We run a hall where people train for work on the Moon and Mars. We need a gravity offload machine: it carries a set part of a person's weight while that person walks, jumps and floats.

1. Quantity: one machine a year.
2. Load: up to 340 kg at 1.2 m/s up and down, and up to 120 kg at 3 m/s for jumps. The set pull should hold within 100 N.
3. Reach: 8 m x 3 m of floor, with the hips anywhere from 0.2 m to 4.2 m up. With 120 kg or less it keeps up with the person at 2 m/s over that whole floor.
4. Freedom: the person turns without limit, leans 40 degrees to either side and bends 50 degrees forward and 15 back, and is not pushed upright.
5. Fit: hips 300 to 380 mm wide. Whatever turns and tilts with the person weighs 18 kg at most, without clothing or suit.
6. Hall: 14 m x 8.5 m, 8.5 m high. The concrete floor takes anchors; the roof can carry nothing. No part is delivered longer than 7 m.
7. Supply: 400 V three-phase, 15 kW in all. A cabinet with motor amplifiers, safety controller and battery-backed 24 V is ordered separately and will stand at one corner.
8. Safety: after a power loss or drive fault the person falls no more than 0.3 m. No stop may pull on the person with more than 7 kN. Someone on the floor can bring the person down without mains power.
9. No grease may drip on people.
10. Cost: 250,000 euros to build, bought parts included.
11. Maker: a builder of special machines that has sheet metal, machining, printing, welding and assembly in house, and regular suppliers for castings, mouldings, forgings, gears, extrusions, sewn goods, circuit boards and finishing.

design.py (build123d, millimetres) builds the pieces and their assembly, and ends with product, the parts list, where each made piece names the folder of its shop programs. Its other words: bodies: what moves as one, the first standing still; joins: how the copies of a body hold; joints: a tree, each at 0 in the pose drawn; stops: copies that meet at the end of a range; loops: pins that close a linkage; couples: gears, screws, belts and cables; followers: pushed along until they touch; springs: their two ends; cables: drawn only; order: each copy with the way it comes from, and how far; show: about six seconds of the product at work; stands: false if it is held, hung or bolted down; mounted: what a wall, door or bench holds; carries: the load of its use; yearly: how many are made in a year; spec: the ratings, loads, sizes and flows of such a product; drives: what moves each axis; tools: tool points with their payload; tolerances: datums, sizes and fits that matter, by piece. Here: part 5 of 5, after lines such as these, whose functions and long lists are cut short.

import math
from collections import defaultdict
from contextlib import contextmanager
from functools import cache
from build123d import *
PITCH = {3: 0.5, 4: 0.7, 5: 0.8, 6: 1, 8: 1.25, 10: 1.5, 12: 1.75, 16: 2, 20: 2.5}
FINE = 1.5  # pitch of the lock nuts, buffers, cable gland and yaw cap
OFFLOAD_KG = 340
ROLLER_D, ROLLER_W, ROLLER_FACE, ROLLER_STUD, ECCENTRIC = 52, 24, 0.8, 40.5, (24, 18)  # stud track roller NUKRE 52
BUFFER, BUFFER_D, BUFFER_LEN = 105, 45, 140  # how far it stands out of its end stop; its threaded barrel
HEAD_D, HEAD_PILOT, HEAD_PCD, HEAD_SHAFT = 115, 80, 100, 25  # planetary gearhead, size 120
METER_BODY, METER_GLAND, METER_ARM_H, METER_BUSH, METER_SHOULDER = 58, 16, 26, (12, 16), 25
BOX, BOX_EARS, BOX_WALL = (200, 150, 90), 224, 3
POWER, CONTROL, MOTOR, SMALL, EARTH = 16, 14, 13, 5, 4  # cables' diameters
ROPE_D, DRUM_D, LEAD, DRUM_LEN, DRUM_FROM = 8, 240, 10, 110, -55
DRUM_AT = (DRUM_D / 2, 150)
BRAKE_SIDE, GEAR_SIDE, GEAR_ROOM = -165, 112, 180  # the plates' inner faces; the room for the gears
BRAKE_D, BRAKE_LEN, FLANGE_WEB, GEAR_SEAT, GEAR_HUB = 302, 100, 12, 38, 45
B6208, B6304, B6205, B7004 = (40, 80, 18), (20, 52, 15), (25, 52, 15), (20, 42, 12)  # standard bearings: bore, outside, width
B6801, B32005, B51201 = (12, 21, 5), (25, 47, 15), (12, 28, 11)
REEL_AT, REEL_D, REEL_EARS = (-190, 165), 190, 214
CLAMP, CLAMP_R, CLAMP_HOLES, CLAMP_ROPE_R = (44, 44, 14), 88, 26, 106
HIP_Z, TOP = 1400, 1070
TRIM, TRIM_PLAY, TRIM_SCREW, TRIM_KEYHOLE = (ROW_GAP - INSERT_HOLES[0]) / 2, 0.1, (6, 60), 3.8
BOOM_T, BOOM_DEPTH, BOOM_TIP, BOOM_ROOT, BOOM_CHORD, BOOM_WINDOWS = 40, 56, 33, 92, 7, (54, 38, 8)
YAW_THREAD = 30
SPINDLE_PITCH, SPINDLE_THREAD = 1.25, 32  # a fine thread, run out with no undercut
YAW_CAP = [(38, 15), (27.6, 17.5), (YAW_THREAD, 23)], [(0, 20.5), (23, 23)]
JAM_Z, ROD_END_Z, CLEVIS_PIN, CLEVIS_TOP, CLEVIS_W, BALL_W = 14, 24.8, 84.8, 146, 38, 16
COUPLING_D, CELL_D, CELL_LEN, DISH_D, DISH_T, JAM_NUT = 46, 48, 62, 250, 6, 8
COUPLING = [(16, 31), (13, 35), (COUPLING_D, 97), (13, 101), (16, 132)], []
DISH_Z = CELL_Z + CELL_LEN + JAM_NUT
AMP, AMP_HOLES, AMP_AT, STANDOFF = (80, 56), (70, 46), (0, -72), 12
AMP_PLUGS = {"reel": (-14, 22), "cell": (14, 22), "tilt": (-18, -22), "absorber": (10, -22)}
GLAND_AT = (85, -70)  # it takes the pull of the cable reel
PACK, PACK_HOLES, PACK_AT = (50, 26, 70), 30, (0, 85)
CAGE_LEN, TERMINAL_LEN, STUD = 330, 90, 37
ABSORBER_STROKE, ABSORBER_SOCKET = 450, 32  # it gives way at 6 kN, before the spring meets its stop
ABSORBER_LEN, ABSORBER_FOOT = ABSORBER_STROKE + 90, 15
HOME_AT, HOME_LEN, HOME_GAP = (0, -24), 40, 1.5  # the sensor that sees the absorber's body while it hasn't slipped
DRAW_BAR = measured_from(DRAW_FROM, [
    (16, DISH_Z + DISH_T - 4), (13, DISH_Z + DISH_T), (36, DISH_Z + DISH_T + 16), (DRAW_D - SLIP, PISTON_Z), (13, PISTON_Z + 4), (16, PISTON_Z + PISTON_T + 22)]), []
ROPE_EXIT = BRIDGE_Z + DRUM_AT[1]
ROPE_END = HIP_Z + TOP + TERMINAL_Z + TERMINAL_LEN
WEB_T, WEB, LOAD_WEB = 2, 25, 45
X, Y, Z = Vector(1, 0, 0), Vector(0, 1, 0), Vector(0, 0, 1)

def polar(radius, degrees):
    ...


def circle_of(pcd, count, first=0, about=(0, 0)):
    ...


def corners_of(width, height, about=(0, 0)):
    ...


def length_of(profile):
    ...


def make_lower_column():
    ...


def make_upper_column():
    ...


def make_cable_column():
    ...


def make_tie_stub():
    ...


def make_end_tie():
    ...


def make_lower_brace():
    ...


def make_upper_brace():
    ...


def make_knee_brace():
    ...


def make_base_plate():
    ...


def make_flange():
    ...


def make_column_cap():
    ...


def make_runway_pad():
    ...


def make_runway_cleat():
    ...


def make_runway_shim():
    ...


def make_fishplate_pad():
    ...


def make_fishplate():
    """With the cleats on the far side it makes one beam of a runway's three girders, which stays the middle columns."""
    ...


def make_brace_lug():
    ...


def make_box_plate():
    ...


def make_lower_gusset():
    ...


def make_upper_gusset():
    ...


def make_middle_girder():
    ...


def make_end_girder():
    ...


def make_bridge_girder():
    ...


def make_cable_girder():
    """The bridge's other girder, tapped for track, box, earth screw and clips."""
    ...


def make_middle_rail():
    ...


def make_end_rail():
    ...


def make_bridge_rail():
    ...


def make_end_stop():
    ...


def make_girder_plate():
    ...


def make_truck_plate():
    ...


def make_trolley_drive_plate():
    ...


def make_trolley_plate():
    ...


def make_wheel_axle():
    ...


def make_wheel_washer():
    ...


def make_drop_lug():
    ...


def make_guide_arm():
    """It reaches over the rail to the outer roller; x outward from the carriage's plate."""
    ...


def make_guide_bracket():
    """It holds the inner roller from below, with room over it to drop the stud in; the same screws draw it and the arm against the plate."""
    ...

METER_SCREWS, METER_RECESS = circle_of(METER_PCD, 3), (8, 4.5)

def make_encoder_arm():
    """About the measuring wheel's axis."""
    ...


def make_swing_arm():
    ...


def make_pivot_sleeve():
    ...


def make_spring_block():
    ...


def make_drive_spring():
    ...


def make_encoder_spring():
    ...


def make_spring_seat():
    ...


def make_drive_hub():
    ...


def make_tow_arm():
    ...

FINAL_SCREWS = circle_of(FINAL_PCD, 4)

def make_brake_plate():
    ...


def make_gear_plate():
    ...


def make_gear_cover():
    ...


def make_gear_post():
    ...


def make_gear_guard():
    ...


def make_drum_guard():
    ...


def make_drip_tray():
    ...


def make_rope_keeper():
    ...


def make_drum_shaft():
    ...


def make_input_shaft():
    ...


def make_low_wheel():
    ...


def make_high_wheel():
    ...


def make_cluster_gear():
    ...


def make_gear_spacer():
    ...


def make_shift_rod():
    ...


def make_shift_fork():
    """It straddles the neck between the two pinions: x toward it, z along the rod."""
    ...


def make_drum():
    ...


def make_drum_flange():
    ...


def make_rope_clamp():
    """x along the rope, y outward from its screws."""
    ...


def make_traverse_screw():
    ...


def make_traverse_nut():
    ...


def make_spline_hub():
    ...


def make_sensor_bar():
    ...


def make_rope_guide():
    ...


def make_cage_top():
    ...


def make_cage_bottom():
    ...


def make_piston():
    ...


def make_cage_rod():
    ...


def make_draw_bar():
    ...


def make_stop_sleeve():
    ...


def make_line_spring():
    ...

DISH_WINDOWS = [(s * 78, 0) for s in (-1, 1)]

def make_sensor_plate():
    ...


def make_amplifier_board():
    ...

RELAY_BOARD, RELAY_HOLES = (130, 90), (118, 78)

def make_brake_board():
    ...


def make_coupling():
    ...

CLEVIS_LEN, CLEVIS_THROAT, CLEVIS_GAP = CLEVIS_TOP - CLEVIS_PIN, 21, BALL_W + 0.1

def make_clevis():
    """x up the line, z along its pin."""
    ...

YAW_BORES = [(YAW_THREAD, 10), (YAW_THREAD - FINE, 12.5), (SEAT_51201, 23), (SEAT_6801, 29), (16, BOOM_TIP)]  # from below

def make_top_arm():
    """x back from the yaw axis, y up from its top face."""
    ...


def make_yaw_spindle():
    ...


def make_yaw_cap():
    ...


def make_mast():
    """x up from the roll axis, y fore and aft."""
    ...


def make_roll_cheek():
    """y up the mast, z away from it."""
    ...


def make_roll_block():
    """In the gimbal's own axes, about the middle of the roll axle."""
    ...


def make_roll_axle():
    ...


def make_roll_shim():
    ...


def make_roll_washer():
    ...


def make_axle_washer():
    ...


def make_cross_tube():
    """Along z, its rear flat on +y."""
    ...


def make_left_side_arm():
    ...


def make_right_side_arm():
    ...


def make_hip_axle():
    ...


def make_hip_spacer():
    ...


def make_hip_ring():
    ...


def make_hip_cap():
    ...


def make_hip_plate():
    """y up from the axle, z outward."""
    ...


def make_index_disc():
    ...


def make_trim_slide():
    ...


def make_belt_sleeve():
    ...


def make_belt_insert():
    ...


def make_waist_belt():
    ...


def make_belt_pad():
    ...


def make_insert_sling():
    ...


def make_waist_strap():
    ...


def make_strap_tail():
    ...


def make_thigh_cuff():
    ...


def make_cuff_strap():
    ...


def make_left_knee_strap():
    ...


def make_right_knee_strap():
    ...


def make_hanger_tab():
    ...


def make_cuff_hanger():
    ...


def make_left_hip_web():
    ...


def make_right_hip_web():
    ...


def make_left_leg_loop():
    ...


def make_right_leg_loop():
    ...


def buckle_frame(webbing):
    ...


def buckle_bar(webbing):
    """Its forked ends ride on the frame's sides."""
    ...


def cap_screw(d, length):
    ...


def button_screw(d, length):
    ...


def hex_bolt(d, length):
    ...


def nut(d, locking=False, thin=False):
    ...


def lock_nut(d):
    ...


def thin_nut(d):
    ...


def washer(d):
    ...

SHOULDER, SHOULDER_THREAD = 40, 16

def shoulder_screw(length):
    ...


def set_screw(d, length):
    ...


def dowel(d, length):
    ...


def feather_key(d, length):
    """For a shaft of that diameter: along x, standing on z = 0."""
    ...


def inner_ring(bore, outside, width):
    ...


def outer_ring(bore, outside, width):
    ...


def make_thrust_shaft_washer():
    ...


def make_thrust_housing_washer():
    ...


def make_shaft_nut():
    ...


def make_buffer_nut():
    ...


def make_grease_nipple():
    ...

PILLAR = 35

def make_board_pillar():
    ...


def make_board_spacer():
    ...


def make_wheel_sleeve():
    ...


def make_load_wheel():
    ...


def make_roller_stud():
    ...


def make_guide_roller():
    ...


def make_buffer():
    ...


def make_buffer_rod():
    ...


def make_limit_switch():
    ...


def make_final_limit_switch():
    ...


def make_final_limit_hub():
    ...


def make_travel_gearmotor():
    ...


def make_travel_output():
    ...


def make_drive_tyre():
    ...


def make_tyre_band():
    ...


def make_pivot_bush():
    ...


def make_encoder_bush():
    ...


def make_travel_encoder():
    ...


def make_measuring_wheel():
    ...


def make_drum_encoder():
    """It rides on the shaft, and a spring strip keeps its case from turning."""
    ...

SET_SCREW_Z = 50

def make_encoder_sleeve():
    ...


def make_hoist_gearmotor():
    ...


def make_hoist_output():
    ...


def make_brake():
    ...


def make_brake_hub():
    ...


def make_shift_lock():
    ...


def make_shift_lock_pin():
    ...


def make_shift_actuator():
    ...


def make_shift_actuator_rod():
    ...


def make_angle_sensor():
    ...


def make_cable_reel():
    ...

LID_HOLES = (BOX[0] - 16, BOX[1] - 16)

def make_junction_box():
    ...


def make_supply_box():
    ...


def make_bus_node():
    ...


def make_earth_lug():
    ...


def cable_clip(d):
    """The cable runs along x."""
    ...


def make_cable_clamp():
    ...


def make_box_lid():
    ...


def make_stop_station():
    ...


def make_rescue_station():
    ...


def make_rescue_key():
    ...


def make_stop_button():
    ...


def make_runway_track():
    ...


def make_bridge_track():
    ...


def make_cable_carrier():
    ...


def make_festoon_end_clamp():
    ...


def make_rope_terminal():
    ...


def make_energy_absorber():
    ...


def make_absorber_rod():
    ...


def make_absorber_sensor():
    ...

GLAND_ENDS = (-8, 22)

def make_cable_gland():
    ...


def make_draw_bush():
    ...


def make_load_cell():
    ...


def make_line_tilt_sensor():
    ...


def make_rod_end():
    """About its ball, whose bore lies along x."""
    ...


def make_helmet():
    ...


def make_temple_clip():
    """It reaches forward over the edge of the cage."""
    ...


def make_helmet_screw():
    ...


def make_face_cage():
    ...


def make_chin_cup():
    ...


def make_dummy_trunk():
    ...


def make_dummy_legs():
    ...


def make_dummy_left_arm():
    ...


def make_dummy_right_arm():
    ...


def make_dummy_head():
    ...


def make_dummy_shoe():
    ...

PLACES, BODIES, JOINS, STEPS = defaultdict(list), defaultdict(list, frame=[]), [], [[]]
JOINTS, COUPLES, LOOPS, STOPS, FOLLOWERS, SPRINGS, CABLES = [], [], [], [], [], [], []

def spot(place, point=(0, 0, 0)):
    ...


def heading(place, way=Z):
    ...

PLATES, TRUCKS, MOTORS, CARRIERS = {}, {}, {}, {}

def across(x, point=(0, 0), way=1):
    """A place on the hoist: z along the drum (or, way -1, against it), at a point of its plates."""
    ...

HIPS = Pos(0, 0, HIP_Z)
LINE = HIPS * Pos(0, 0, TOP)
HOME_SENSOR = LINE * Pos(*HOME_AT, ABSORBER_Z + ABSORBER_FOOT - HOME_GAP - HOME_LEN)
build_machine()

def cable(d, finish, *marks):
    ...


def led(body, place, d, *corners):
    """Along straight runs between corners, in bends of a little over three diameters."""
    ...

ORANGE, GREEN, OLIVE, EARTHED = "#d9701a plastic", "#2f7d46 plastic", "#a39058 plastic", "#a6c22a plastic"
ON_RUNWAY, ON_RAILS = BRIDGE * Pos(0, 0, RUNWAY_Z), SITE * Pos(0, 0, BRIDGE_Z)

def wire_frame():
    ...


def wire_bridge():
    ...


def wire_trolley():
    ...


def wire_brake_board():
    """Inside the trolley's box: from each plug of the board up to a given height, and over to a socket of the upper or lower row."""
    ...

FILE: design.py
def reeve_rope():
    # One rotation-resistant compacted steel rope, 58 kN, drawn in two lengths that meet where it leaves the sliding drum
    cable(ROPE_D, "steel", ("trolley", Z * ROPE_EXIT, -Z), ("hook", Z * ROPE_END, -Z))
    drum = across(DRUM_FROM, DRUM_AT)
    eighths = [(180 + 45 * k, LEAD / 2 + LEAD * k / 8) for k in range(round(8 * (-DRUM_FROM / LEAD - 0.5)) + 1)]
    outside = -FLANGE_WEB - ROPE_D / 2
    tail = [((CLAMP[0] / 2 + 8, CLAMP_ROPE_R, outside + 0.5), -X), ((-55, CLAMP_ROPE_R, outside), -X), ((*polar(124, 132), outside), (*polar(1, 132 + 94), 0))]
    turns = [((*polar(DRUM_D / 2, a), z), (*polar(1, a + 90), 0)) for a, z in eighths]
    cable(ROPE_D, "steel", *[("drum", spot(drum, point), heading(drum, way)) for point, way in tail + turns])


def wire_line():
    def loop(*corners):
        return [("line", Vector(spot(LINE, (x, y, DISH_Z + z))), Vector(way).normalized()) for x, y, z, way in corners]

    def plug(name):
        return AMP_AT[0] + AMP_PLUGS[name][0], AMP_AT[1] - AMP_PLUGS[name][1], -STANDOFF - 10, Z

    reel = ("trolley", Vector(spot(ON_RAILS, (BRAKE_SIDE + 40, REEL_AT[0] + REEL_D / 2 + SMALL / 2, REEL_AT[1]))), -Z)
    cable(SMALL, OLIVE, reel, *loop((*GLAND_AT, DISH_T + GLAND_ENDS[1], -Z), (*GLAND_AT, -20, -Z), (115, -70, -90, -Z), (50, -94, -145, -X), plug("reel")))
    cable(SMALL, OLIVE, *loop((CELL_D / 2 + 12, 0, -JAM_NUT - CELL_LEN / 2, X), (80, -35, -75, (0, -0.5, -1)), (45, -80, -100, -X), plug("cell")))
    cable(SMALL, OLIVE, *loop((0, PACK_AT[1], -PACK[2], -Z), (-60, 100, -115, (-1, 0.2, 0)), (-125, 40, -70, (0, -1, 0.2)), (-70, -50, -100, X), plug("tilt")))
    down = led("cage", HOME_SENSOR, 4, (0, 0, 0), (0, 0, -20), (0, -62, -20), (0, -62, -80))
    cable(4, OLIVE, *down, *loop((-90, -110, 170, (-0.4, 0.2, -1)), (*DISH_WINDOWS[0], 30, -Z), (*DISH_WINDOWS[0], -20, -Z), (-40, -66, -60, X), plug("absorber")))  # slack for the spring's stroke
    cable(5, "#19191b plastic", *led("wearer", HIPS, 5, (26, -104, 470), (32, -112, 400), (40, -114, 330), (-8, -114, 295)))  # the helmet strap's free end


reeve_rope()
wire_line()
wire_bridge()
wire_trolley()
wire_brake_board()
wire_frame()


# ================================================================ what each piece is
STEEL, SHAFT_STEEL, GEAR_STEEL, BRIGHT = "structural steel S355", "alloy steel 42CrMo4", "case-hardening steel 16MnCr5", "steel C45"
ALLOY, STRONG_ALLOY, SHEET_ALLOY, STAINLESS = "aluminium 6061-T6", "aluminium 7075-T6", "aluminium 5052-H32", "stainless steel 304"
BLUE, BLACK, RED, CLOTH = "#1f4f9f paint", "#17171a anodised aluminium", "#d5333f anodised aluminium", "#19191b plastic"
MADE = [
    (STEEL, BLUE, "Lower column, Upper column, Cable column, Tie stub, End tie, Lower brace, Upper brace, Knee brace, Base plate, Flange, Column cap, Runway pad, Runway cleat, "
                  "Brace lug, Box plate, Lower gusset, Upper gusset, Middle girder, End girder, Middle rail, End rail, Fishplate pad, Fishplate"),
    (STEEL, "yellow paint", "End stop"),
    (STEEL, "zinc steel", "Runway shim, Drop lug, Tow arm, Cage top, Cage bottom, Piston, Rope clamp"),
    (ALLOY, "aluminium", "Bridge girder, Cable girder, Bridge rail, Girder plate, Truck plate, Trolley drive plate, Trolley plate, Swing arm, Spring block, Brake plate, Gear plate, "
                         "Gear cover, Gear post, Drum, Drum flange, Sensor bar, Sensor plate, Stop sleeve, Guide arm, Guide bracket, Encoder arm"),
    (SHEET_ALLOY, "aluminium", "Gear guard, Drum guard, Drip tray"),
    (SHAFT_STEEL, "blackened steel", "Wheel axle, Drum shaft, Input shaft, Hip axle, Roll axle"),
    (SHAFT_STEEL, "zinc steel", "Draw bar, Yaw spindle"),
    (BRIGHT, "blackened steel", "Wheel washer, Drive hub, Pivot sleeve, Spring seat, Gear spacer, Shift rod, Traverse screw, Cage rod, Hip spacer, Hip ring, Axle washer, Roll washer"),
    (BRIGHT, "steel", "Roll shim"),
    (GEAR_STEEL, "steel", "Low wheel, High wheel, Cluster gear"),
    ("phosphor bronze", "bronze", "Traverse nut, Spline hub, Shift fork, Trim slide"),
    ("spring steel", "blackened steel", "Drive spring, Line spring, Encoder spring"),
    ("acetal (POM)", "white plastic", "Rope guide, Rope keeper"),
    (STAINLESS, "stainless steel", "Coupling, Belt sleeve"),
    (STRONG_ALLOY, BLACK, "Clevis, Top arm, Mast, Roll cheek, Roll block, Cross tube, Left side arm, Right side arm, Hip plate, Index disc, Belt insert"),
    (ALLOY, RED, "Hip cap, Yaw cap"),
    ("fabric", CLOTH, "Waist belt, Thigh cuff"),
    ("fabric", "#262628 plastic", "Waist strap, Strap tail, Cuff strap, Left knee strap, Right knee strap, Hanger tab, Cuff hanger, Left hip web, Right hip web, "
                                  "Left leg loop, Right leg loop, Insert sling"),
    ("foam", CLOTH, "Belt pad"),
    ("FR4", "red", "Amplifier board"),
    ("FR4", "green", "Brake board")]


def thread(d, start, end, male=False, pitch=None):
    return {"male": male, "d": d, "pitch": pitch or PITCH[d], "from": list(start), "to": list(end)}


def tapped_at(d, points, z0, z1):
    return [thread(d, (x, y, z0), (x, y, z1)) for x, y in points]


def unit(name, finish, grams, material="mild steel S235", **more):
    return {"bought": name, "finish": finish, "material": material, "grams": grams, **more}


TRAVEL_MOTOR = "servo gearmotor 400 V 1.9 kW, 6 N m to 3200 rpm, 18 peak, planetary gearbox 10:1 for 5 kN side load, with brake, encoder and thermistor overload protection"
HOIST_MOTOR = "servo gearmotor 400 V 6.3 kW, 20 N m at 3000 rpm, 40 peak, planetary gearbox 5:1, keyed hollow output, with encoder and thermistor overload protection"
BRAKE, WHEEL, ROLLER = "spring-applied brake 700 N m, 24 V 110 W, with hand release", "polyurethane wheel 125 x 40 on sealed ball bearings, 600 kg", "stud track roller NUKRE 52, cylindrical, eccentric stud M20 x 1.5, 29 kN dynamic, 37 kN static"
METER, ENCODER = "absolute encoder 24 V for 80 N on its shaft, with measuring wheel 80", "absolute hollow-shaft encoder 24 V with spring stator coupling"
PLUNGER = "solenoid locking bolt 24 V 12 W, M12, pin 6, sprung shut, with two monitoring contacts"
ACTUATOR = "linear actuator 24 V 20 W with self-locking lead screw, 150 N, 60 stroke, with end switches and overload protection"
DAMPER = "hydraulic shock absorber M45 x 1.5, 75 stroke, 1130 J, with stop collar"
FINAL = "geared cam limit switch 24 V, 7.5:1, keyed hollow shaft, four adjustable cams with two positive-opening contacts each"
ABSORBER = "in-line energy absorber with preset friction brake, slips at 6 kN, 450 stroke, resettable, M16, 40 kN breaking load"
RESCUE = "key switch station 24 V, spring return, two channels"
DUMMY, HELMET, STATION = "test dummy, 1.7 m, 65 kg", "ice hockey helmet with face cage and chin cup", "emergency stop station, two channels, 24 V"
TYRE = "press-on polyurethane tyre 125 x 40 on a steel band, bore 100"
BUCKLE, LEG_BUCKLE = [f"self-locking harness buckle with knurled sliding bar, for {webbing} mm webbing, {kn} kN, forged steel" for webbing, kn in ((WEB, 15), (LOAD_WEB, 18))]
THRUST, TAPER, ANGULAR = "thrust ball bearing 51201", "sealed tapered roller bearing 32005 X", "sealed angular contact ball bearing 7004 AC"
DARK, GREY, SKIN = "#222226 paint", "#9a9da0 paint", "#d9a88c plastic"
BOX_THREADS = tapped_at(4, corners_of(*LID_HOLES), BOX[2], BOX[2] - 12) + tapped_at(3, corners_of(*RELAY_HOLES), BOX_WALL + 10, BOX_WALL + 1)
BOUGHT = {
    "Travel gearmotor": unit(TRAVEL_MOTOR, DARK, 15500, threads=tapped_at(10, circle_of(HEAD_PCD, 4, 45), 0, -20)),
    "Travel output": unit(TRAVEL_MOTOR, "steel", 450, threads=tapped_at(10, [(0, 0)], 61, 39)),
    "Hoist gearmotor": unit(HOIST_MOTOR, DARK, 46000),
    "Hoist output": unit(HOIST_MOTOR, "steel", 630),
    "Brake": unit(BRAKE, DARK, 29000, threads=tapped_at(6, FINAL_SCREWS, BRAKE_LEN, BRAKE_LEN - 15)), "Brake hub": unit(BRAKE, "steel", 1300),
    "Load wheel": unit(WHEEL, "#a8431f plastic", 1500, "TPU"), "Wheel sleeve": unit(WHEEL, "steel", 110),
    "Guide roller": unit(ROLLER, "steel", 260, "bearing steel 100Cr6"),

    "Roller stud": unit(ROLLER, "steel", 220, "bearing steel 100Cr6", threads=[thread(20, (0, 0, ECCENTRIC[1]), (0, 0, ROLLER_STUD), True, FINE)]),
    "Drive tyre": unit(TYRE, "#a8431f plastic", 170, "TPU"), "Tyre band": unit(TYRE, "steel", 300),
    "Buffer": unit(DAMPER, "blackened steel", 1350, threads=[thread(BUFFER_D, (0, 0, 0), (0, 0, -BUFFER_LEN), True, FINE)]), "Buffer rod": unit(DAMPER, "steel", 290),
    "Buffer nut": unit("slotted locking ring M45 x 1.5", "blackened steel", 80, threads=[thread(BUFFER_D, (0, 0, 0), (0, 0, 10), pitch=FINE)]),
    "Grease nipple": unit("grease nipple DIN 71412 B, M6", "zinc steel", 8, threads=[thread(6, (0, 0, 0), (0, 0, -5.5), True)]),
    "Pivot bush": unit("flanged bronze bush 30 x 34 x 22", "bronze", 48, "phosphor bronze"), "Draw bush": unit("bronze bush 22 x 25 x 15", "bronze", 15, "phosphor bronze"),
    **{f"Stop pin {size}": unit(f"hardened dowel pin ISO 8734 {size}", "steel", 4, "bearing steel 100Cr6") for size in ("6x16", "6x20")},
    "Dowel 12x100": unit("hardened dowel pin ISO 8734 12x100", "steel", 88, "bearing steel 100Cr6"),
    **{name: unit(f"shoulder screw ISO 7379 12x{length}, M10", "steel", grams, SHAFT_STEEL, threads=[thread(10, (0, 0, -length), (0, 0, -length - SHOULDER_THREAD), True)])
       for name, length, grams in (("Shoulder screw", SHOULDER, 60), ("Encoder pivot", METER_SHOULDER, 46))},
    "Encoder bush": unit("flanged bronze bush 12 x 16 x 25", "bronze", 22, "phosphor bronze"),
    "Earth lug": unit("crimp ring terminal M6 for 6 mm2", "zinc steel", 3, "copper"),
    "Cable clamp": unit("split block clamp for five cables of 13 to 16 mm, two bolts M6", "black plastic", 70, "PA6"),
    **{f"Cable clip {d}": unit(f"cable clip for {d} mm, one screw M5", "black plastic", 2, "PA6") for d in (POWER, MOTOR, SMALL)},
    "Travel encoder": unit(METER, GREY, 330, ALLOY, threads=tapped_at(4, METER_SCREWS, 0, 14)), "Measuring wheel": unit(METER, "black rubber", 70, "rubber NBR"),
    "Drum encoder": unit(ENCODER, GREY, 280, ALLOY), "Encoder sleeve": unit(ENCODER, "steel", 95, threads=[thread(4, (12, 0, SET_SCREW_Z), (6, 0, SET_SCREW_Z))]),
    "Limit switch": unit("optical limit switch 24 V, range set from 100 to 1500", "#e0b418 plastic", 90, "PBT-GF30"),
    "Final limit switch": unit(FINAL, "#e0b418 plastic", 950, "PBT-GF30"), "Final limit hub": unit(FINAL, "steel", 78),
    "Angle sensor": unit("contactless two-axis rope angle sensor 24 V", DARK, 500, ALLOY),
    "Cable reel": unit("enclosed spring cable reel with slip rings, 7 cores, 7 m, 24 V", "#e0b418 paint", 3200),
    "Shift lock": unit(PLUNGER, "blackened steel", 240, threads=[thread(12, (0, 0, 0), (0, 0, -16), True)]), "Shift lock pin": unit(PLUNGER, "steel", 40),
    "Shift actuator": unit(ACTUATOR, GREY, 750, ALLOY), "Shift actuator rod": unit(ACTUATOR, "steel", 150, threads=[thread(8, (0, 0, 0), (0, 0, -12), True)]),
    "Shaft nut": unit("self-locking shaft nut KM7, M35 x 1.5", "steel", 70, threads=[thread(35, (0, 0, 0), (0, 0, 8), pitch=FINE)]),
    "Junction box": unit("die-cast junction box 200 x 150 x 90 with terminal strip, keyed M12 sockets and glands for the control cable", GREY, 1700, "aluminium A380", threads=BOX_THREADS),
    "Supply box": unit("die-cast junction box 200 x 150 x 90 with terminal strip, five keyed M23 sockets and five glands", GREY, 1700, "aluminium A380", threads=BOX_THREADS),
    "Bus node": unit("field bus node 24 V 3 W: safe inputs, encoder ports, four 16-bit inputs 4 to 20 mA, three outputs 2 A", GREY, 160, "PC"),
    "Board pillar": unit("hexagon spacer M3 x 35, male and female", "brass", 7, "brass C360", threads=[thread(3, (0, 0, 0), (0, 0, -8), True), *tapped_at(3, [(0, 0)], PILLAR, PILLAR - 9)]),
    "Box lid": unit("clear lid for junction box 200 x 150", "clear", 140, "PC"),
    "Stop station": unit(STATION, "#e0b418 plastic", 180, "PC"), "Stop button": unit(STATION, "#c0201e plastic", 25, "PC"),
    "Rescue station": unit(RESCUE, "#9a9da0 plastic", 180, "PC"), "Rescue key": unit(RESCUE, "steel", 40),
    "Runway track": unit("festoon C-track 40 x 40, 11.7 m with couplers", "zinc steel", 31300), "Bridge track": unit("festoon C-track 40 x 40, 5.8 m", "zinc steel", 15500),
    "Cable carrier": unit("festoon cable carrier with saddle 160 x 100, for C-track 40", GREY, 1100),
    "Festoon end clamp": unit("festoon end clamp with saddle 160 x 100, for C-track 40", GREY, 1100),
    "Rope terminal": unit("swaged stud terminal M16 for 8 mm wire rope", "stainless steel", 220, STAINLESS, threads=[thread(16, (0, 0, 0), (0, 0, -STUD), True)]),
    "Energy absorber": unit(ABSORBER, DARK, 5100, threads=tapped_at(16, [(0, 0)], ABSORBER_LEN, ABSORBER_LEN - ABSORBER_SOCKET)),
    "Absorber rod": unit(ABSORBER, "steel", 1420, SHAFT_STEEL, threads=[thread(16, (0, 0, 0), (0, 0, -STUD), True)]),
    "Absorber sensor": unit("inductive proximity sensor M8 x 1, 24 V, range 2", "stainless steel", 15, STAINLESS, threads=[thread(8, (0, 0, 0), (0, 0, HOME_LEN), True, 1)]),
    "Load cell": unit("in-line load cell 20 kN, M16, two 350 ohm bridges", "stainless steel", 650, STAINLESS, threads=tapped_at(16, [(0, 0)], 0, 25) + tapped_at(16, [(0, 0)], CELL_LEN, CELL_LEN - 25)),
    "Line tilt sensor": unit("two-axis inclinometer 24 V, 4 to 20 mA", GREY, 140, ALLOY, threads=tapped_at(4, [(s * PACK_HOLES / 2, 0) for s in (-1, 1)], 0, -10)),
    "Board spacer": unit("hexagon spacer M3 x 12", "brass", 2, "brass C360", threads=tapped_at(3, [(0, 0)], 0, STANDOFF)),
    "Rod end": unit("alloy steel rod end M12 x 1.25 female, long shank, 45 kN", "#c9b26b paint", 140,
                    threads=[thread(12, (0, 0, ROD_END_Z - CLEVIS_PIN), (0, 0, ROD_END_Z - CLEVIS_PIN + 26), pitch=SPINDLE_PITCH)]),
    "Thrust shaft washer": unit(THRUST, "steel", 22, "bearing steel 100Cr6"), "Thrust housing washer": unit(THRUST, "steel", 13, "bearing steel 100Cr6"),
    "Roll bearing inner ring": unit(TAPER, "steel", 40, "bearing steel 100Cr6"), "Roll bearing outer ring": unit(TAPER, "steel", 60, "bearing steel 100Cr6"),
    "Hip bearing inner ring": unit(ANGULAR, "steel", 25, "bearing steel 100Cr6"), "Hip bearing outer ring": unit(ANGULAR, "steel", 43, "bearing steel 100Cr6"),
    "Drum bearing inner ring": unit("sealed ball bearing 6208", "steel", 130, "bearing steel 100Cr6"), "Drum bearing outer ring": unit("sealed ball bearing 6208", "steel", 240, "bearing steel 100Cr6"),
    "Bearing 6304 inner ring": unit("sealed ball bearing 6304", "steel", 45, "bearing steel 100Cr6"), "Bearing 6304 outer ring": unit("sealed ball bearing 6304", "steel", 100, "bearing steel 100Cr6"),
    "Bearing 6205 inner ring": {"bought": "BEARING 6205"}, "Bearing 6205 outer ring": {"bought": "BEARING 6205"},
    "Yaw bearing inner ring": {"bought": "BEARING 6801"}, "Yaw bearing outer ring": {"bought": "BEARING 6801"},
    "Buckle": unit(BUCKLE, "steel", 14, SHAFT_STEEL), "Buckle bar": unit(BUCKLE, "steel", 15, SHAFT_STEEL),
    "Set screw M6x60": unit("long socket set screw DIN 913 M6 x 60, 45H", "blackened steel", 10, SHAFT_STEEL, threads=[thread(TRIM_SCREW[0], (0, 0, 0), (0, 0, -TRIM_SCREW[1]), True)]),
    "Leg buckle": unit(LEG_BUCKLE, "steel", 36, SHAFT_STEEL), "Leg buckle bar": unit(LEG_BUCKLE, "steel", 26, SHAFT_STEEL),
    "Helmet": unit(HELMET, "#101014 plastic", 560, "HDPE"), "Face cage": unit(HELMET, "chrome", 190), "Chin cup": unit(HELMET, "#19191b plastic", 30, "TPU"),
    "Temple clip": unit(HELMET, "#b9bac0 plastic", 6, "PA6"), "Helmet screw": unit(HELMET, "stainless steel", 1.2, STAINLESS),
    **{f"Dummy {name}": unit(DUMMY, finish, grams, "HDPE", prop=True) for name, finish, grams in (
        ("trunk", "#cfd2e6 plastic", 29000), ("legs", "#45302c plastic", 27000), ("head", SKIN, 4400), ("left arm", SKIN, 1100), ("right arm", SKIN, 1100), ("shoe", "#17171a plastic", 1200))}}
STANDARDS = {"Cap screw": "ISO4762", "Button screw": "ISO7380", "Hex bolt": "ISO4017", "Nut": "ISO4032", "Lock nut": "ISO7040", "Thin nut": "ISO4035", "Set screw": "ISO4026",
             "Dowel": "ISO2338", "Washer": "ISO7089", "Cable gland": "GLAND"}
THREADS = {  # of the made pieces that screw into each other
    "Draw bar": [thread(16, (0, 0, 0), (0, 0, DRAW_BAR[0][0][1]), True), thread(16, (0, 0, DRAW_BAR[0][4][1]), (0, 0, length_of(DRAW_BAR)), True)],
    "Coupling": [thread(16, (0, 0, 0), (0, 0, COUPLING[0][0][1]), True), thread(16, (0, 0, COUPLING[0][3][1]), (0, 0, length_of(COUPLING)), True)],
    "Clevis": [thread(16, (CLEVIS_LEN, 0, 0), (CLEVIS_LEN - 26, 0, 0))],
    "Yaw cap": [thread(YAW_THREAD, (0, 0, YAW_CAP[0][1][1]), (0, 0, length_of(YAW_CAP)), True, FINE)],
    "Top arm": [thread(YAW_THREAD, (0, -BOOM_TIP, 0), (0, YAW_BORES[0][1] - BOOM_TIP, 0), pitch=FINE)]}
PIECES = {name: {"folder": name.lower().replace(" ", "_"), "material": material, "finish": finish, **({"threads": THREADS[name]} if name in THREADS else {})}
          for material, finish, names in MADE for name in names.split(", ")}
PIECES.update({name: {"bought": f"{STANDARDS[kind]} {size}"} for name in PLACES for kind, _, size in [name.rpartition(" ")] if kind in STANDARDS and size[-1].isdigit()})
PIECES.update({name: {"bought": "feather key DIN 6885 A " + name[4:], "finish": "steel", "material": BRIGHT} for name in PLACES if name.startswith("Key ")})
PIECES.update(BOUGHT)


def copies(piece, shape):
    return [place * shape for place in PLACES[piece]]


if __name__ == "__main__":
    assembly = Compound(children=[
        *copies("Lower column", make_lower_column()),  # Lower column
        *copies("Base plate", make_base_plate()),  # Base plate
        *copies("Flange", make_flange()),  # Flange
        *copies("Lower gusset", make_lower_gusset()),  # Lower gusset
        *copies("Upper column", make_upper_column()),  # Upper column
        *copies("Column cap", make_column_cap()),  # Column cap
        *copies("Upper gusset", make_upper_gusset()),  # Upper gusset
        *copies("Runway pad", make_runway_pad()),  # Runway pad
        *copies("Tie stub", make_tie_stub()),  # Tie stub
        *copies("Knee brace", make_knee_brace()),  # Knee brace
        *copies("Hex bolt M20x70", hex_bolt(20, 70)),  # Hex bolt M20x70
        *copies("Nut M20", nut(20)),  # Nut M20
        *copies("Lower brace", make_lower_brace()),  # Lower brace
        *copies("Brace lug", make_brace_lug()),  # Brace lug
        *copies("Hex bolt M20x50", hex_bolt(20, 50)),  # Hex bolt M20x50
        *copies("Upper brace", make_upper_brace()),  # Upper brace
        *copies("Runway shim", make_runway_shim()),  # Runway shim
        *copies("End girder", make_end_girder()),  # End girder
        *copies("End rail", make_end_rail()),  # End rail
        *copies("Runway cleat", make_runway_cleat()),  # Runway cleat
        *copies("Hex bolt M20x55", hex_bolt(20, 55)),  # Hex bolt M20x55
        *copies("Middle girder", make_middle_girder()),  # Middle girder
        *copies("Middle rail", make_middle_rail()),  # Middle rail
        *copies("Fishplate pad", make_fishplate_pad()),  # Fishplate pad
        *copies("Fishplate", make_fishplate()),  # Fishplate
        *copies("Hex bolt M16x30", hex_bolt(16, 30)),  # Hex bolt M16x30
        *copies("Box plate", make_box_plate()),  # Box plate
        *copies("Cable column", make_cable_column()),  # Cable column
        *copies("End tie", make_end_tie()),  # End tie
        *copies("Junction box", make_junction_box()),  # Junction box
        *copies("Supply box", make_supply_box()),  # Supply box
        *copies("Bus node", make_bus_node()),  # Bus node
        *copies("Board pillar", make_board_pillar()),  # Board pillar
        *copies("Cap screw M6x10", cap_screw(6, 10)),  # Cap screw M6x10
        *copies("Earth lug", make_earth_lug()),  # Earth lug
        *copies("Box lid", make_box_lid()),  # Box lid
        *copies("Cap screw M4x12", cap_screw(4, 12)),  # Cap screw M4x12
        *copies("Stop station", make_stop_station()),  # Stop station
        *copies("Stop button", make_stop_button()),  # Stop button
        *copies("Rescue station", make_rescue_station()),  # Rescue station
        *copies("Rescue key", make_rescue_key()),  # Rescue key
        *copies("Cap screw M6x60", cap_screw(6, 60)),  # Cap screw M6x60
        *copies("Runway track", make_runway_track()),  # Runway track
        *copies("Cable carrier", make_cable_carrier()),  # Cable carrier
        *copies("Festoon end clamp", make_festoon_end_clamp()),  # Festoon end clamp
        *copies("Button screw M6x10", button_screw(6, 10)),  # Button screw M6x10
        *copies("Truck plate", make_truck_plate()),  # Truck plate
        *copies("Wheel axle", make_wheel_axle()),  # Wheel axle
        *copies("Lock nut M20", lock_nut(20)),  # Lock nut M20
        *copies("Wheel sleeve", make_wheel_sleeve()),  # Wheel sleeve
        *copies("Load wheel", make_load_wheel()),  # Load wheel
        *copies("Wheel washer", make_wheel_washer()),  # Wheel washer
        *copies("Button screw M10x20", button_screw(10, 20)),  # Button screw M10x20
        *copies("Roller stud", make_roller_stud()),  # Roller stud
        *copies("Guide roller", make_guide_roller()),  # Guide roller
        *copies("Guide bracket", make_guide_bracket()),  # Guide bracket
        *copies("Guide arm", make_guide_arm()),  # Guide arm
        *copies("Nut M20x1.5", nut(20)),  # Nut M20x1.5
        *copies("Cap screw M12x70", cap_screw(12, 70)),  # Cap screw M12x70
        *copies("Buffer", make_buffer()),  # Buffer
        *copies("Buffer rod", make_buffer_rod()),  # Buffer rod
        *copies("Buffer nut", make_buffer_nut()),  # Buffer nut
        *copies("Drop lug", make_drop_lug()),  # Drop lug
        *copies("Cap screw M10x35", cap_screw(10, 35)),  # Cap screw M10x35
        *copies("Spring block", make_spring_block()),  # Spring block
        *copies("Cap screw M8x40", cap_screw(8, 40)),  # Cap screw M8x40
        *copies("Swing arm", make_swing_arm()),  # Swing arm
        *copies("Pivot bush", make_pivot_bush()),  # Pivot bush
        *copies("Pivot sleeve", make_pivot_sleeve()),  # Pivot sleeve
        *copies("Travel gearmotor", make_travel_gearmotor()),  # Travel gearmotor
        *copies("Travel output", make_travel_output()),  # Travel output
        *copies("Drive hub", make_drive_hub()),  # Drive hub
        *copies("Tyre band", make_tyre_band()),  # Tyre band
        *copies("Drive tyre", make_drive_tyre()),  # Drive tyre
        *copies("Spring seat", make_spring_seat()),  # Spring seat
        *copies("Drive spring", make_drive_spring()),  # Drive spring
        *copies("Thin nut M8", thin_nut(8)),  # Thin nut M8
        *copies("Hex bolt M8x150", hex_bolt(8, 150)),  # Hex bolt M8x150
        *copies("Travel encoder", make_travel_encoder()),  # Travel encoder
        *copies("Measuring wheel", make_measuring_wheel()),  # Measuring wheel
        *copies("Cap screw M4x25", cap_screw(4, 25)),  # Cap screw M4x25
        *copies("Encoder arm", make_encoder_arm()),  # Encoder arm
        *copies("Encoder bush", make_encoder_bush()),  # Encoder bush
        *copies("Encoder pivot", shoulder_screw(METER_SHOULDER)),  # Encoder pivot
        *copies("Encoder spring", make_encoder_spring()),  # Encoder spring
        *copies("Hex bolt M8x40", hex_bolt(8, 40)),  # Hex bolt M8x40
        *copies("Limit switch", make_limit_switch()),  # Limit switch
        *copies("Cap screw M5x40", cap_screw(5, 40)),  # Cap screw M5x40
        *copies("Tow arm", make_tow_arm()),  # Tow arm
        *copies("Cap screw M8x20", cap_screw(8, 20)),  # Cap screw M8x20
        *copies("Cable clamp", make_cable_clamp()),  # Cable clamp
        *copies("Cap screw M6x40", cap_screw(6, 40)),  # Cap screw M6x40
        *copies("Lock nut M6", lock_nut(6)),  # Lock nut M6
        *copies("Bridge girder", make_bridge_girder()),  # Bridge girder
        *copies("Bridge rail", make_bridge_rail()),  # Bridge rail
        *copies("Girder plate", make_girder_plate()),  # Girder plate
        *copies("Cap screw M12x40", cap_screw(12, 40)),  # Cap screw M12x40
        *copies("Brake plate", make_brake_plate()),  # Brake plate
        *copies("Traverse screw", make_traverse_screw()),  # Traverse screw
        *copies("Cap screw M8x30", cap_screw(8, 30)),  # Cap screw M8x30
        *copies("Cable reel", make_cable_reel()),  # Cable reel
        *copies("Cap screw M6x20", cap_screw(6, 20)),  # Cap screw M6x20
        *copies("Final limit switch", make_final_limit_switch()),  # Final limit switch
        *copies("Final limit hub", make_final_limit_hub()),  # Final limit hub
        *copies("Key 4x4x16", feather_key(12, 16)),  # Key 4x4x16
        *copies("Drum", make_drum()),  # Drum
        *copies("Drum flange", make_drum_flange()),  # Drum flange
        *copies("Traverse nut", make_traverse_nut()),  # Traverse nut
        *copies("Cap screw M8x25", cap_screw(8, 25)),  # Cap screw M8x25
        *copies("Spline hub", make_spline_hub()),  # Spline hub
        *copies("Grease nipple", make_grease_nipple()),  # Grease nipple
        *copies("Dowel 8x24", dowel(8, 24)),  # Dowel 8x24
        *copies("Rope clamp", make_rope_clamp()),  # Rope clamp
        *copies("Drum shaft", make_drum_shaft()),  # Drum shaft
        *copies("Sensor bar", make_sensor_bar()),  # Sensor bar
        *copies("Rope guide", make_rope_guide()),  # Rope guide
        *copies("Button screw M5x16", button_screw(5, 16)),  # Button screw M5x16
        *copies("Angle sensor", make_angle_sensor()),  # Angle sensor
        *copies("Cap screw M5x65", cap_screw(5, 65)),  # Cap screw M5x65
        *copies("Cap screw M8x35", cap_screw(8, 35)),  # Cap screw M8x35
        *copies("Gear plate", make_gear_plate()),  # Gear plate
        *copies("Gear post", make_gear_post()),  # Gear post
        *copies("Drum bearing inner ring", inner_ring(*B6208)),  # Drum bearing inner ring
        *copies("Drum bearing outer ring", outer_ring(*B6208)),  # Drum bearing outer ring
        *copies("Gear spacer", make_gear_spacer()),  # Gear spacer
        *copies("Key 10x8x70", feather_key(GEAR_SEAT, 70)),  # Key 10x8x70
        *copies("Key 10x8x80", feather_key(GEAR_SEAT, 80)),  # Key 10x8x80
        *copies("Brake", make_brake()),  # Brake
        *copies("Brake hub", make_brake_hub()),  # Brake hub
        *copies("Cap screw M10x220", cap_screw(10, 220)),  # Cap screw M10x220
        *copies("Shaft nut", make_shaft_nut()),  # Shaft nut
        *copies("Input shaft", make_input_shaft()),  # Input shaft
        *copies("Bearing 6304 inner ring", inner_ring(*B6304)),  # Bearing 6304 inner ring
        *copies("Bearing 6304 outer ring", outer_ring(*B6304)),  # Bearing 6304 outer ring
        *copies("Bearing 6205 inner ring", inner_ring(*B6205)),  # Bearing 6205 inner ring
        *copies("Bearing 6205 outer ring", outer_ring(*B6205)),  # Bearing 6205 outer ring
        *copies("Low wheel", make_low_wheel()),  # Low wheel
        *copies("Key 10x8x40", feather_key(GEAR_SEAT, 40)),  # Key 10x8x40
        *copies("Shift rod", make_shift_rod()),  # Shift rod
        *copies("Shift fork", make_shift_fork()),  # Shift fork
        *copies("Dowel 5x30", dowel(5, 30)),  # Dowel 5x30
        *copies("Cluster gear", make_cluster_gear()),  # Cluster gear
        *copies("Axle washer", make_axle_washer()),  # Axle washer
        *copies("Button screw M8x16", button_screw(8, 16)),  # Button screw M8x16
        *copies("High wheel", make_high_wheel()),  # High wheel
        *copies("Key 6x6x56", feather_key(19, 56)),  # Key 6x6x56
        *copies("Gear cover", make_gear_cover()),  # Gear cover
        *copies("Hoist gearmotor", make_hoist_gearmotor()),  # Hoist gearmotor
        *copies("Hoist output", make_hoist_output()),  # Hoist output
        *copies("Drum encoder", make_drum_encoder()),  # Drum encoder
        *copies("Encoder sleeve", make_encoder_sleeve()),  # Encoder sleeve
        *copies("Set screw M4x6", set_screw(4, 6)),  # Set screw M4x6
        *copies("Shift actuator", make_shift_actuator()),  # Shift actuator
        *copies("Shift actuator rod", make_shift_actuator_rod()),  # Shift actuator rod
        *copies("Shift lock", make_shift_lock()),  # Shift lock
        *copies("Shift lock pin", make_shift_lock_pin()),  # Shift lock pin
        *copies("Gear guard", make_gear_guard()),  # Gear guard
        *copies("Button screw M5x12", button_screw(5, 12)),  # Button screw M5x12
        *copies("Drum guard", make_drum_guard()),  # Drum guard
        *copies("Rope keeper", make_rope_keeper()),  # Rope keeper
        *copies("Drip tray", make_drip_tray()),  # Drip tray
        *copies("Brake board", make_brake_board()),  # Brake board
        *copies("Cap screw M3x8", cap_screw(3, 8)),  # Cap screw M3x8
        *copies("Trolley drive plate", make_trolley_drive_plate()),  # Trolley drive plate
        *copies("Dowel 8x32", dowel(8, 32)),  # Dowel 8x32
        *copies("Cap screw M10x40", cap_screw(10, 40)),  # Cap screw M10x40
        *copies("Trolley plate", make_trolley_plate()),  # Trolley plate
        *copies("Cable girder", make_cable_girder()),  # Cable girder
        *copies("End stop", make_end_stop()),  # End stop
        *copies("Bridge track", make_bridge_track()),  # Bridge track
        *copies("Cage bottom", make_cage_bottom()),  # Cage bottom
        *copies("Draw bush", make_draw_bush()),  # Draw bush
        *copies("Cage rod", make_cage_rod()),  # Cage rod
        *copies("Draw bar", make_draw_bar()),  # Draw bar
        *copies("Stop sleeve", make_stop_sleeve()),  # Stop sleeve
        *copies("Line spring", make_line_spring()),  # Line spring
        *copies("Piston", make_piston()),  # Piston
        *copies("Lock nut M16", lock_nut(16)),  # Lock nut M16
        *copies("Cage top", make_cage_top()),  # Cage top
        *copies("Energy absorber", make_energy_absorber()),  # Energy absorber
        *copies("Absorber rod", make_absorber_rod()),  # Absorber rod
        *copies("Absorber sensor", make_absorber_sensor()),  # Absorber sensor
        *copies("Thin nut M8x1", thin_nut(8)),  # Thin nut M8x1
        *copies("Thin nut M16", thin_nut(16)),  # Thin nut M16
        *copies("Rope terminal", make_rope_terminal()),  # Rope terminal
        *copies("Sensor plate", make_sensor_plate()),  # Sensor plate
        *copies("Cable gland M12", make_cable_gland()),  # Cable gland M12
        *copies("Board spacer", make_board_spacer()),  # Board spacer
        *copies("Cap screw M3x10", cap_screw(3, 10)),  # Cap screw M3x10
        *copies("Amplifier board", make_amplifier_board()),  # Amplifier board
        *copies("Line tilt sensor", make_line_tilt_sensor()),  # Line tilt sensor
        *copies("Load cell", make_load_cell()),  # Load cell
        *copies("Coupling", make_coupling()),  # Coupling
        *copies("Clevis", make_clevis()),  # Clevis
        *copies("Mast", make_mast()),  # Mast
        *copies("Top arm", make_top_arm()),  # Top arm
        *copies("Yaw spindle", make_yaw_spindle()),  # Yaw spindle
        *copies("Thrust shaft washer", make_thrust_shaft_washer()),  # Thrust shaft washer
        *copies("Thrust housing washer", make_thrust_housing_washer()),  # Thrust housing washer
        *copies("Yaw bearing inner ring", inner_ring(*B6801)),  # Yaw bearing inner ring
        *copies("Yaw bearing outer ring", outer_ring(*B6801)),  # Yaw bearing outer ring
        *copies("Yaw cap", make_yaw_cap()),  # Yaw cap
        *copies("Nut M12x1.25", nut(12)),  # Nut M12x1.25
        *copies("Rod end", make_rod_end()),  # Rod end
        *copies("Button screw M8x50", button_screw(8, 50)),  # Button screw M8x50
        *copies("Lock nut M8", lock_nut(8)),  # Lock nut M8
        *copies("Roll block", make_roll_block()),  # Roll block
        *copies("Roll axle", make_roll_axle()),  # Roll axle
        *copies("Stop pin 6x16", dowel(6, 16)),  # Stop pin 6x16
        *copies("Roll cheek", make_roll_cheek()),  # Roll cheek
        *copies("Roll washer", make_roll_washer()),  # Roll washer
        *copies("Roll shim", make_roll_shim()),  # Roll shim
        *copies("Roll bearing inner ring", inner_ring(*B32005)),  # Roll bearing inner ring
        *copies("Roll bearing outer ring", outer_ring(*B32005)),  # Roll bearing outer ring
        *copies("Dowel 12x100", dowel(12, 100)),  # Dowel 12x100
        *copies("Cross tube", make_cross_tube()),  # Cross tube
        *copies("Cap screw M8x50", cap_screw(8, 50)),  # Cap screw M8x50
        *copies("Right side arm", make_right_side_arm()),  # Right side arm
        *copies("Hip plate", make_hip_plate()),  # Hip plate
        *copies("Hip axle", make_hip_axle()),  # Hip axle
        *copies("Stop pin 6x20", dowel(6, 20)),  # Stop pin 6x20
        *copies("Hip bearing inner ring", inner_ring(*B7004)),  # Hip bearing inner ring
        *copies("Hip bearing outer ring", outer_ring(*B7004)),  # Hip bearing outer ring
        *copies("Hip spacer", make_hip_spacer()),  # Hip spacer
        *copies("Hip ring", make_hip_ring()),  # Hip ring
        *copies("Hip cap", make_hip_cap()),  # Hip cap
        *copies("Button screw M3x12", button_screw(3, 12)),  # Button screw M3x12
        *copies("Cap screw M6x16", cap_screw(6, 16)),  # Cap screw M6x16
        *copies("Cap screw M6x35", cap_screw(6, 35)),  # Cap screw M6x35
        *copies("Left side arm", make_left_side_arm()),  # Left side arm
        *copies("Shoulder screw", shoulder_screw(SHOULDER)),  # Shoulder screw
        *copies("Washer M12", washer(12)),  # Washer M12
        *copies("Lock nut M10", lock_nut(10)),  # Lock nut M10
        *copies("Dummy legs", make_dummy_legs()),  # Dummy legs
        *copies("Dummy trunk", make_dummy_trunk()),  # Dummy trunk
        *copies("Dummy head", make_dummy_head()),  # Dummy head
        *copies("Dummy left arm", make_dummy_left_arm()),  # Dummy left arm
        *copies("Dummy right arm", make_dummy_right_arm()),  # Dummy right arm
        *copies("Dummy shoe", make_dummy_shoe()),  # Dummy shoe
        *copies("Belt pad", make_belt_pad()),  # Belt pad
        *copies("Belt insert", make_belt_insert()),  # Belt insert
        *copies("Waist belt", make_waist_belt()),  # Waist belt
        *copies("Insert sling", make_insert_sling()),  # Insert sling
        *copies("Belt sleeve", make_belt_sleeve()),  # Belt sleeve
        *copies("Index disc", make_index_disc()),  # Index disc
        *copies("Trim slide", make_trim_slide()),  # Trim slide
        *copies("Set screw M6x60", set_screw(*TRIM_SCREW)),  # Set screw M6x60
        *copies("Cap screw M5x20", cap_screw(5, 20)),  # Cap screw M5x20
        *copies("Buckle", buckle_frame(WEB)),  # Buckle
        *copies("Buckle bar", buckle_bar(WEB)),  # Buckle bar
        *copies("Waist strap", make_waist_strap()),  # Waist strap
        *copies("Right hip web", make_right_hip_web()),  # Right hip web
        *copies("Leg buckle", buckle_frame(LOAD_WEB)),  # Leg buckle
        *copies("Leg buckle bar", buckle_bar(LOAD_WEB)),  # Leg buckle bar
        *copies("Right leg loop", make_right_leg_loop()),  # Right leg loop
        *copies("Left leg loop", make_left_leg_loop()),  # Left leg loop
        *copies("Thigh cuff", make_thigh_cuff()),  # Thigh cuff
        *copies("Cuff strap", make_cuff_strap()),  # Cuff strap
        *copies("Right knee strap", make_right_knee_strap()),  # Right knee strap
        *copies("Left knee strap", make_left_knee_strap()),  # Left knee strap
        *copies("Hanger tab", make_hanger_tab()),  # Hanger tab
        *copies("Cuff hanger", make_cuff_hanger()),  # Cuff hanger
        *copies("Strap tail", make_strap_tail()),  # Strap tail
        *copies("Left hip web", make_left_hip_web()),  # Left hip web
        *copies("Helmet", make_helmet()),  # Helmet
        *copies("Face cage", make_face_cage()),  # Face cage
        *copies("Chin cup", make_chin_cup()),  # Chin cup
        *copies("Temple clip", make_temple_clip()),  # Temple clip
        *copies("Helmet screw", make_helmet_screw()),  # Helmet screw
        *copies("Cap screw M5x25", cap_screw(5, 25)),  # Cap screw M5x25
        *copies("Button screw M5x10", button_screw(5, 10)),  # Button screw M5x10
        *copies("Cable clip 5", cable_clip(5)),  # Cable clip 5
        *copies("Cable clip 13", cable_clip(13)),  # Cable clip 13
        *copies("Cable clip 16", cable_clip(16)),  # Cable clip 16
    ])


product = {
    "name": "ARGOS gravity offload machine with shirtsleeve gimbal",
    "yearly": 1,
    "pieces": PIECES,
    "bodies": dict(BODIES),
    "joins": JOINS,  # Every thread on bridge, trolley, line and gimbal that has no lock nut is fitted with medium threadlocker, but for the two trim screws.
    "tolerances": {"together": [["Drum flange", "Spline hub"]]},  # the two dowel holes are drilled and reamed through both, with the hub screwed down
    "joints": JOINTS,
    "stops": STOPS,
    "couples": COUPLES,
    "loops": LOOPS,
    "followers": FOLLOWERS,
    "springs": SPRINGS,
    # The cabinet, with safety controller and battery, and the console stand apart; their five cables plug into the underside of the supply box on a corner column.
    # 400 V, 3 phases, through a 32 A breaker and two contactors in series to four servo drives in the cabinet, each with its own fuses:
    #   hoist motor, 30 A peak, on 4 mm2; three travel motors, 13 A peak each, on 1.5 mm2. Each has its own orange screened cable, uncut from the supply box to its plug,
    #   which also carries its earth, encoder, thermistor and holding brake.
    # 24 V, backed by the battery, through a 16 A breaker, on 6 mm2 in the green control cable, with screened pairs for the field bus, the stop channels and the brake release.
    #   The brake board in the trolley's box fuses it: two drum brakes of 4.6 A, 6.3 A each; bus node and sensors 1.5 A; shift actuator and lock 2 A; reel 0.5 A.
    #   A bus node in each box, with ports limited to 0.5 A, reads three travel encoders, drum encoder, rope angle sensor, four travel limit switches
    #   and the cams of the hoist's geared limit switch, and works the shift actuator and its lock; each has its own grey lead.
    #   The reel's seven cores bring 24 V to the amplifier board, which feeds the load cell (5 V, 29 mA), the tilt sensor and the absorber's sensor, and take up that sensor's signal
    #   and four of 4 to 20 mA: two of tilt, and two of load (2.5 mA a kN) from separate bridges, which the controller compares.
    # Bridge and trolley run on polyurethane, so an earth core goes to each box, and a lead from there to a screw of its own on frame, bridge and trolley.
    # A drum brake lifts only while its stop channel is closed, the shift lock's pin is home, and the hoist drive, having proved its torque, gives the release.
    #   So gears are shifted with the brakes on, and the pointed teeth turn the idle motor into mesh.
    #   Each of the three cuts the brake's transistor at once, so that its DC relay opens without current; the controller tests both before every start.
    # The encoders slow each axis to 0.3 m/s before its ends. Behind them stand the limit switches, and buffers that take bridge and trolley at full speed.
    # The geared switch has two cams for each end of the hoist's travel, wired into both stop channels, which cut the torque and set the brakes with no ramp: one 900 before the end,
    #   unless the drum then runs toward it at under 0.6 m/s, and one 20 past it. A runaway at 3.3 m/s comes to rest 50 past the top, one at 0.6 m/s 130 past; 237 are free.
    # The stop button, a travel limit switch, encoders or load signals that disagree, slack rope, 1.25 times the rated load and a rope 4 degrees off plumb
    #   make the drives ramp down; then both channels open, the brakes set and the contactors drop. On a drive fault or 10% overspeed both drum brakes set in 0.1 s.
    #   The energy absorber then holds the line's pull to 6 kN, and takes the rated load of either gear from that speed in 370 of its 450.
    #   Once it has slipped, its sensor allows only slow lowering until it is reset.
    # Rescue without mains: while the key under the stop button is held, the battery lifts the brakes, and the hoist motor, shorted through resistors
    #   by a contactor that closes without power, lets the wearer down at about 0.3 m/s or less.
    "cables": CABLES,
    "order": STEPS[0],

    "drives": [
        {"joint": "bridge", "by": MOTORS["rear truck"], "rated": 1800, "peak": 4400, "speed": 2000, "brake": True},  # the sum of this motor and its twin on the front truck
        {"joint": "trolley", "by": MOTORS["trolley right"], "rated": 900, "peak": 2200, "speed": 2000, "brake": True},  # the peak is what the tyre's grip passes
        {"joint": "drum shaft", "by": MOTORS["hoist"], "rated": 560, "peak": 1120, "speed": 578, "brake": True},  # 1.2 m/s at 31:1; after the shift 3 m/s at 12.6:1, with 225 N m
        {"joint": "gear shift", "by": MOTORS["gear shift"], "rated": 150, "peak": 200, "speed": 20},
        {"joint": "shift lock", "by": MOTORS["shift lock"], "rated": 12, "peak": 20, "speed": 100}],
    "tools": [{"on": "Hip plate-1", "at": [0, 0, HIP_Z], "payload_kg": OFFLOAD_KG}],
    "carries": [{"on": ["Hip plate-1", "Hip plate-2"], "newtons": round(9.81 * OFFLOAD_KG)}],
    "show": [
        {"move": {"bridge": -500, "trolley": 700, "drum shaft": 150, "yaw": 50, "pitch": 12}, "seconds": 1.2},
        {"move": {"bridge": -2800, "trolley": 2200, "drum shaft": -1000, "line spring": 12, "yaw": 180, "roll": 20, "pitch": 45}, "seconds": 2.4},
        {"move": {"bridge": 0, "trolley": 0, "drum shaft": 0, "line spring": 0, "yaw": 360, "roll": 0, "pitch": 0}, "seconds": 2.4}],
    "stands": False,
    "mounted": [f"Base plate-{k + 1}" for k in range(len(PLACES["Base plate"]))],
    "spec": {"size": [12500, 7300, 7600], "grams": 8200000, "volts": 400, "watts": 12500}}
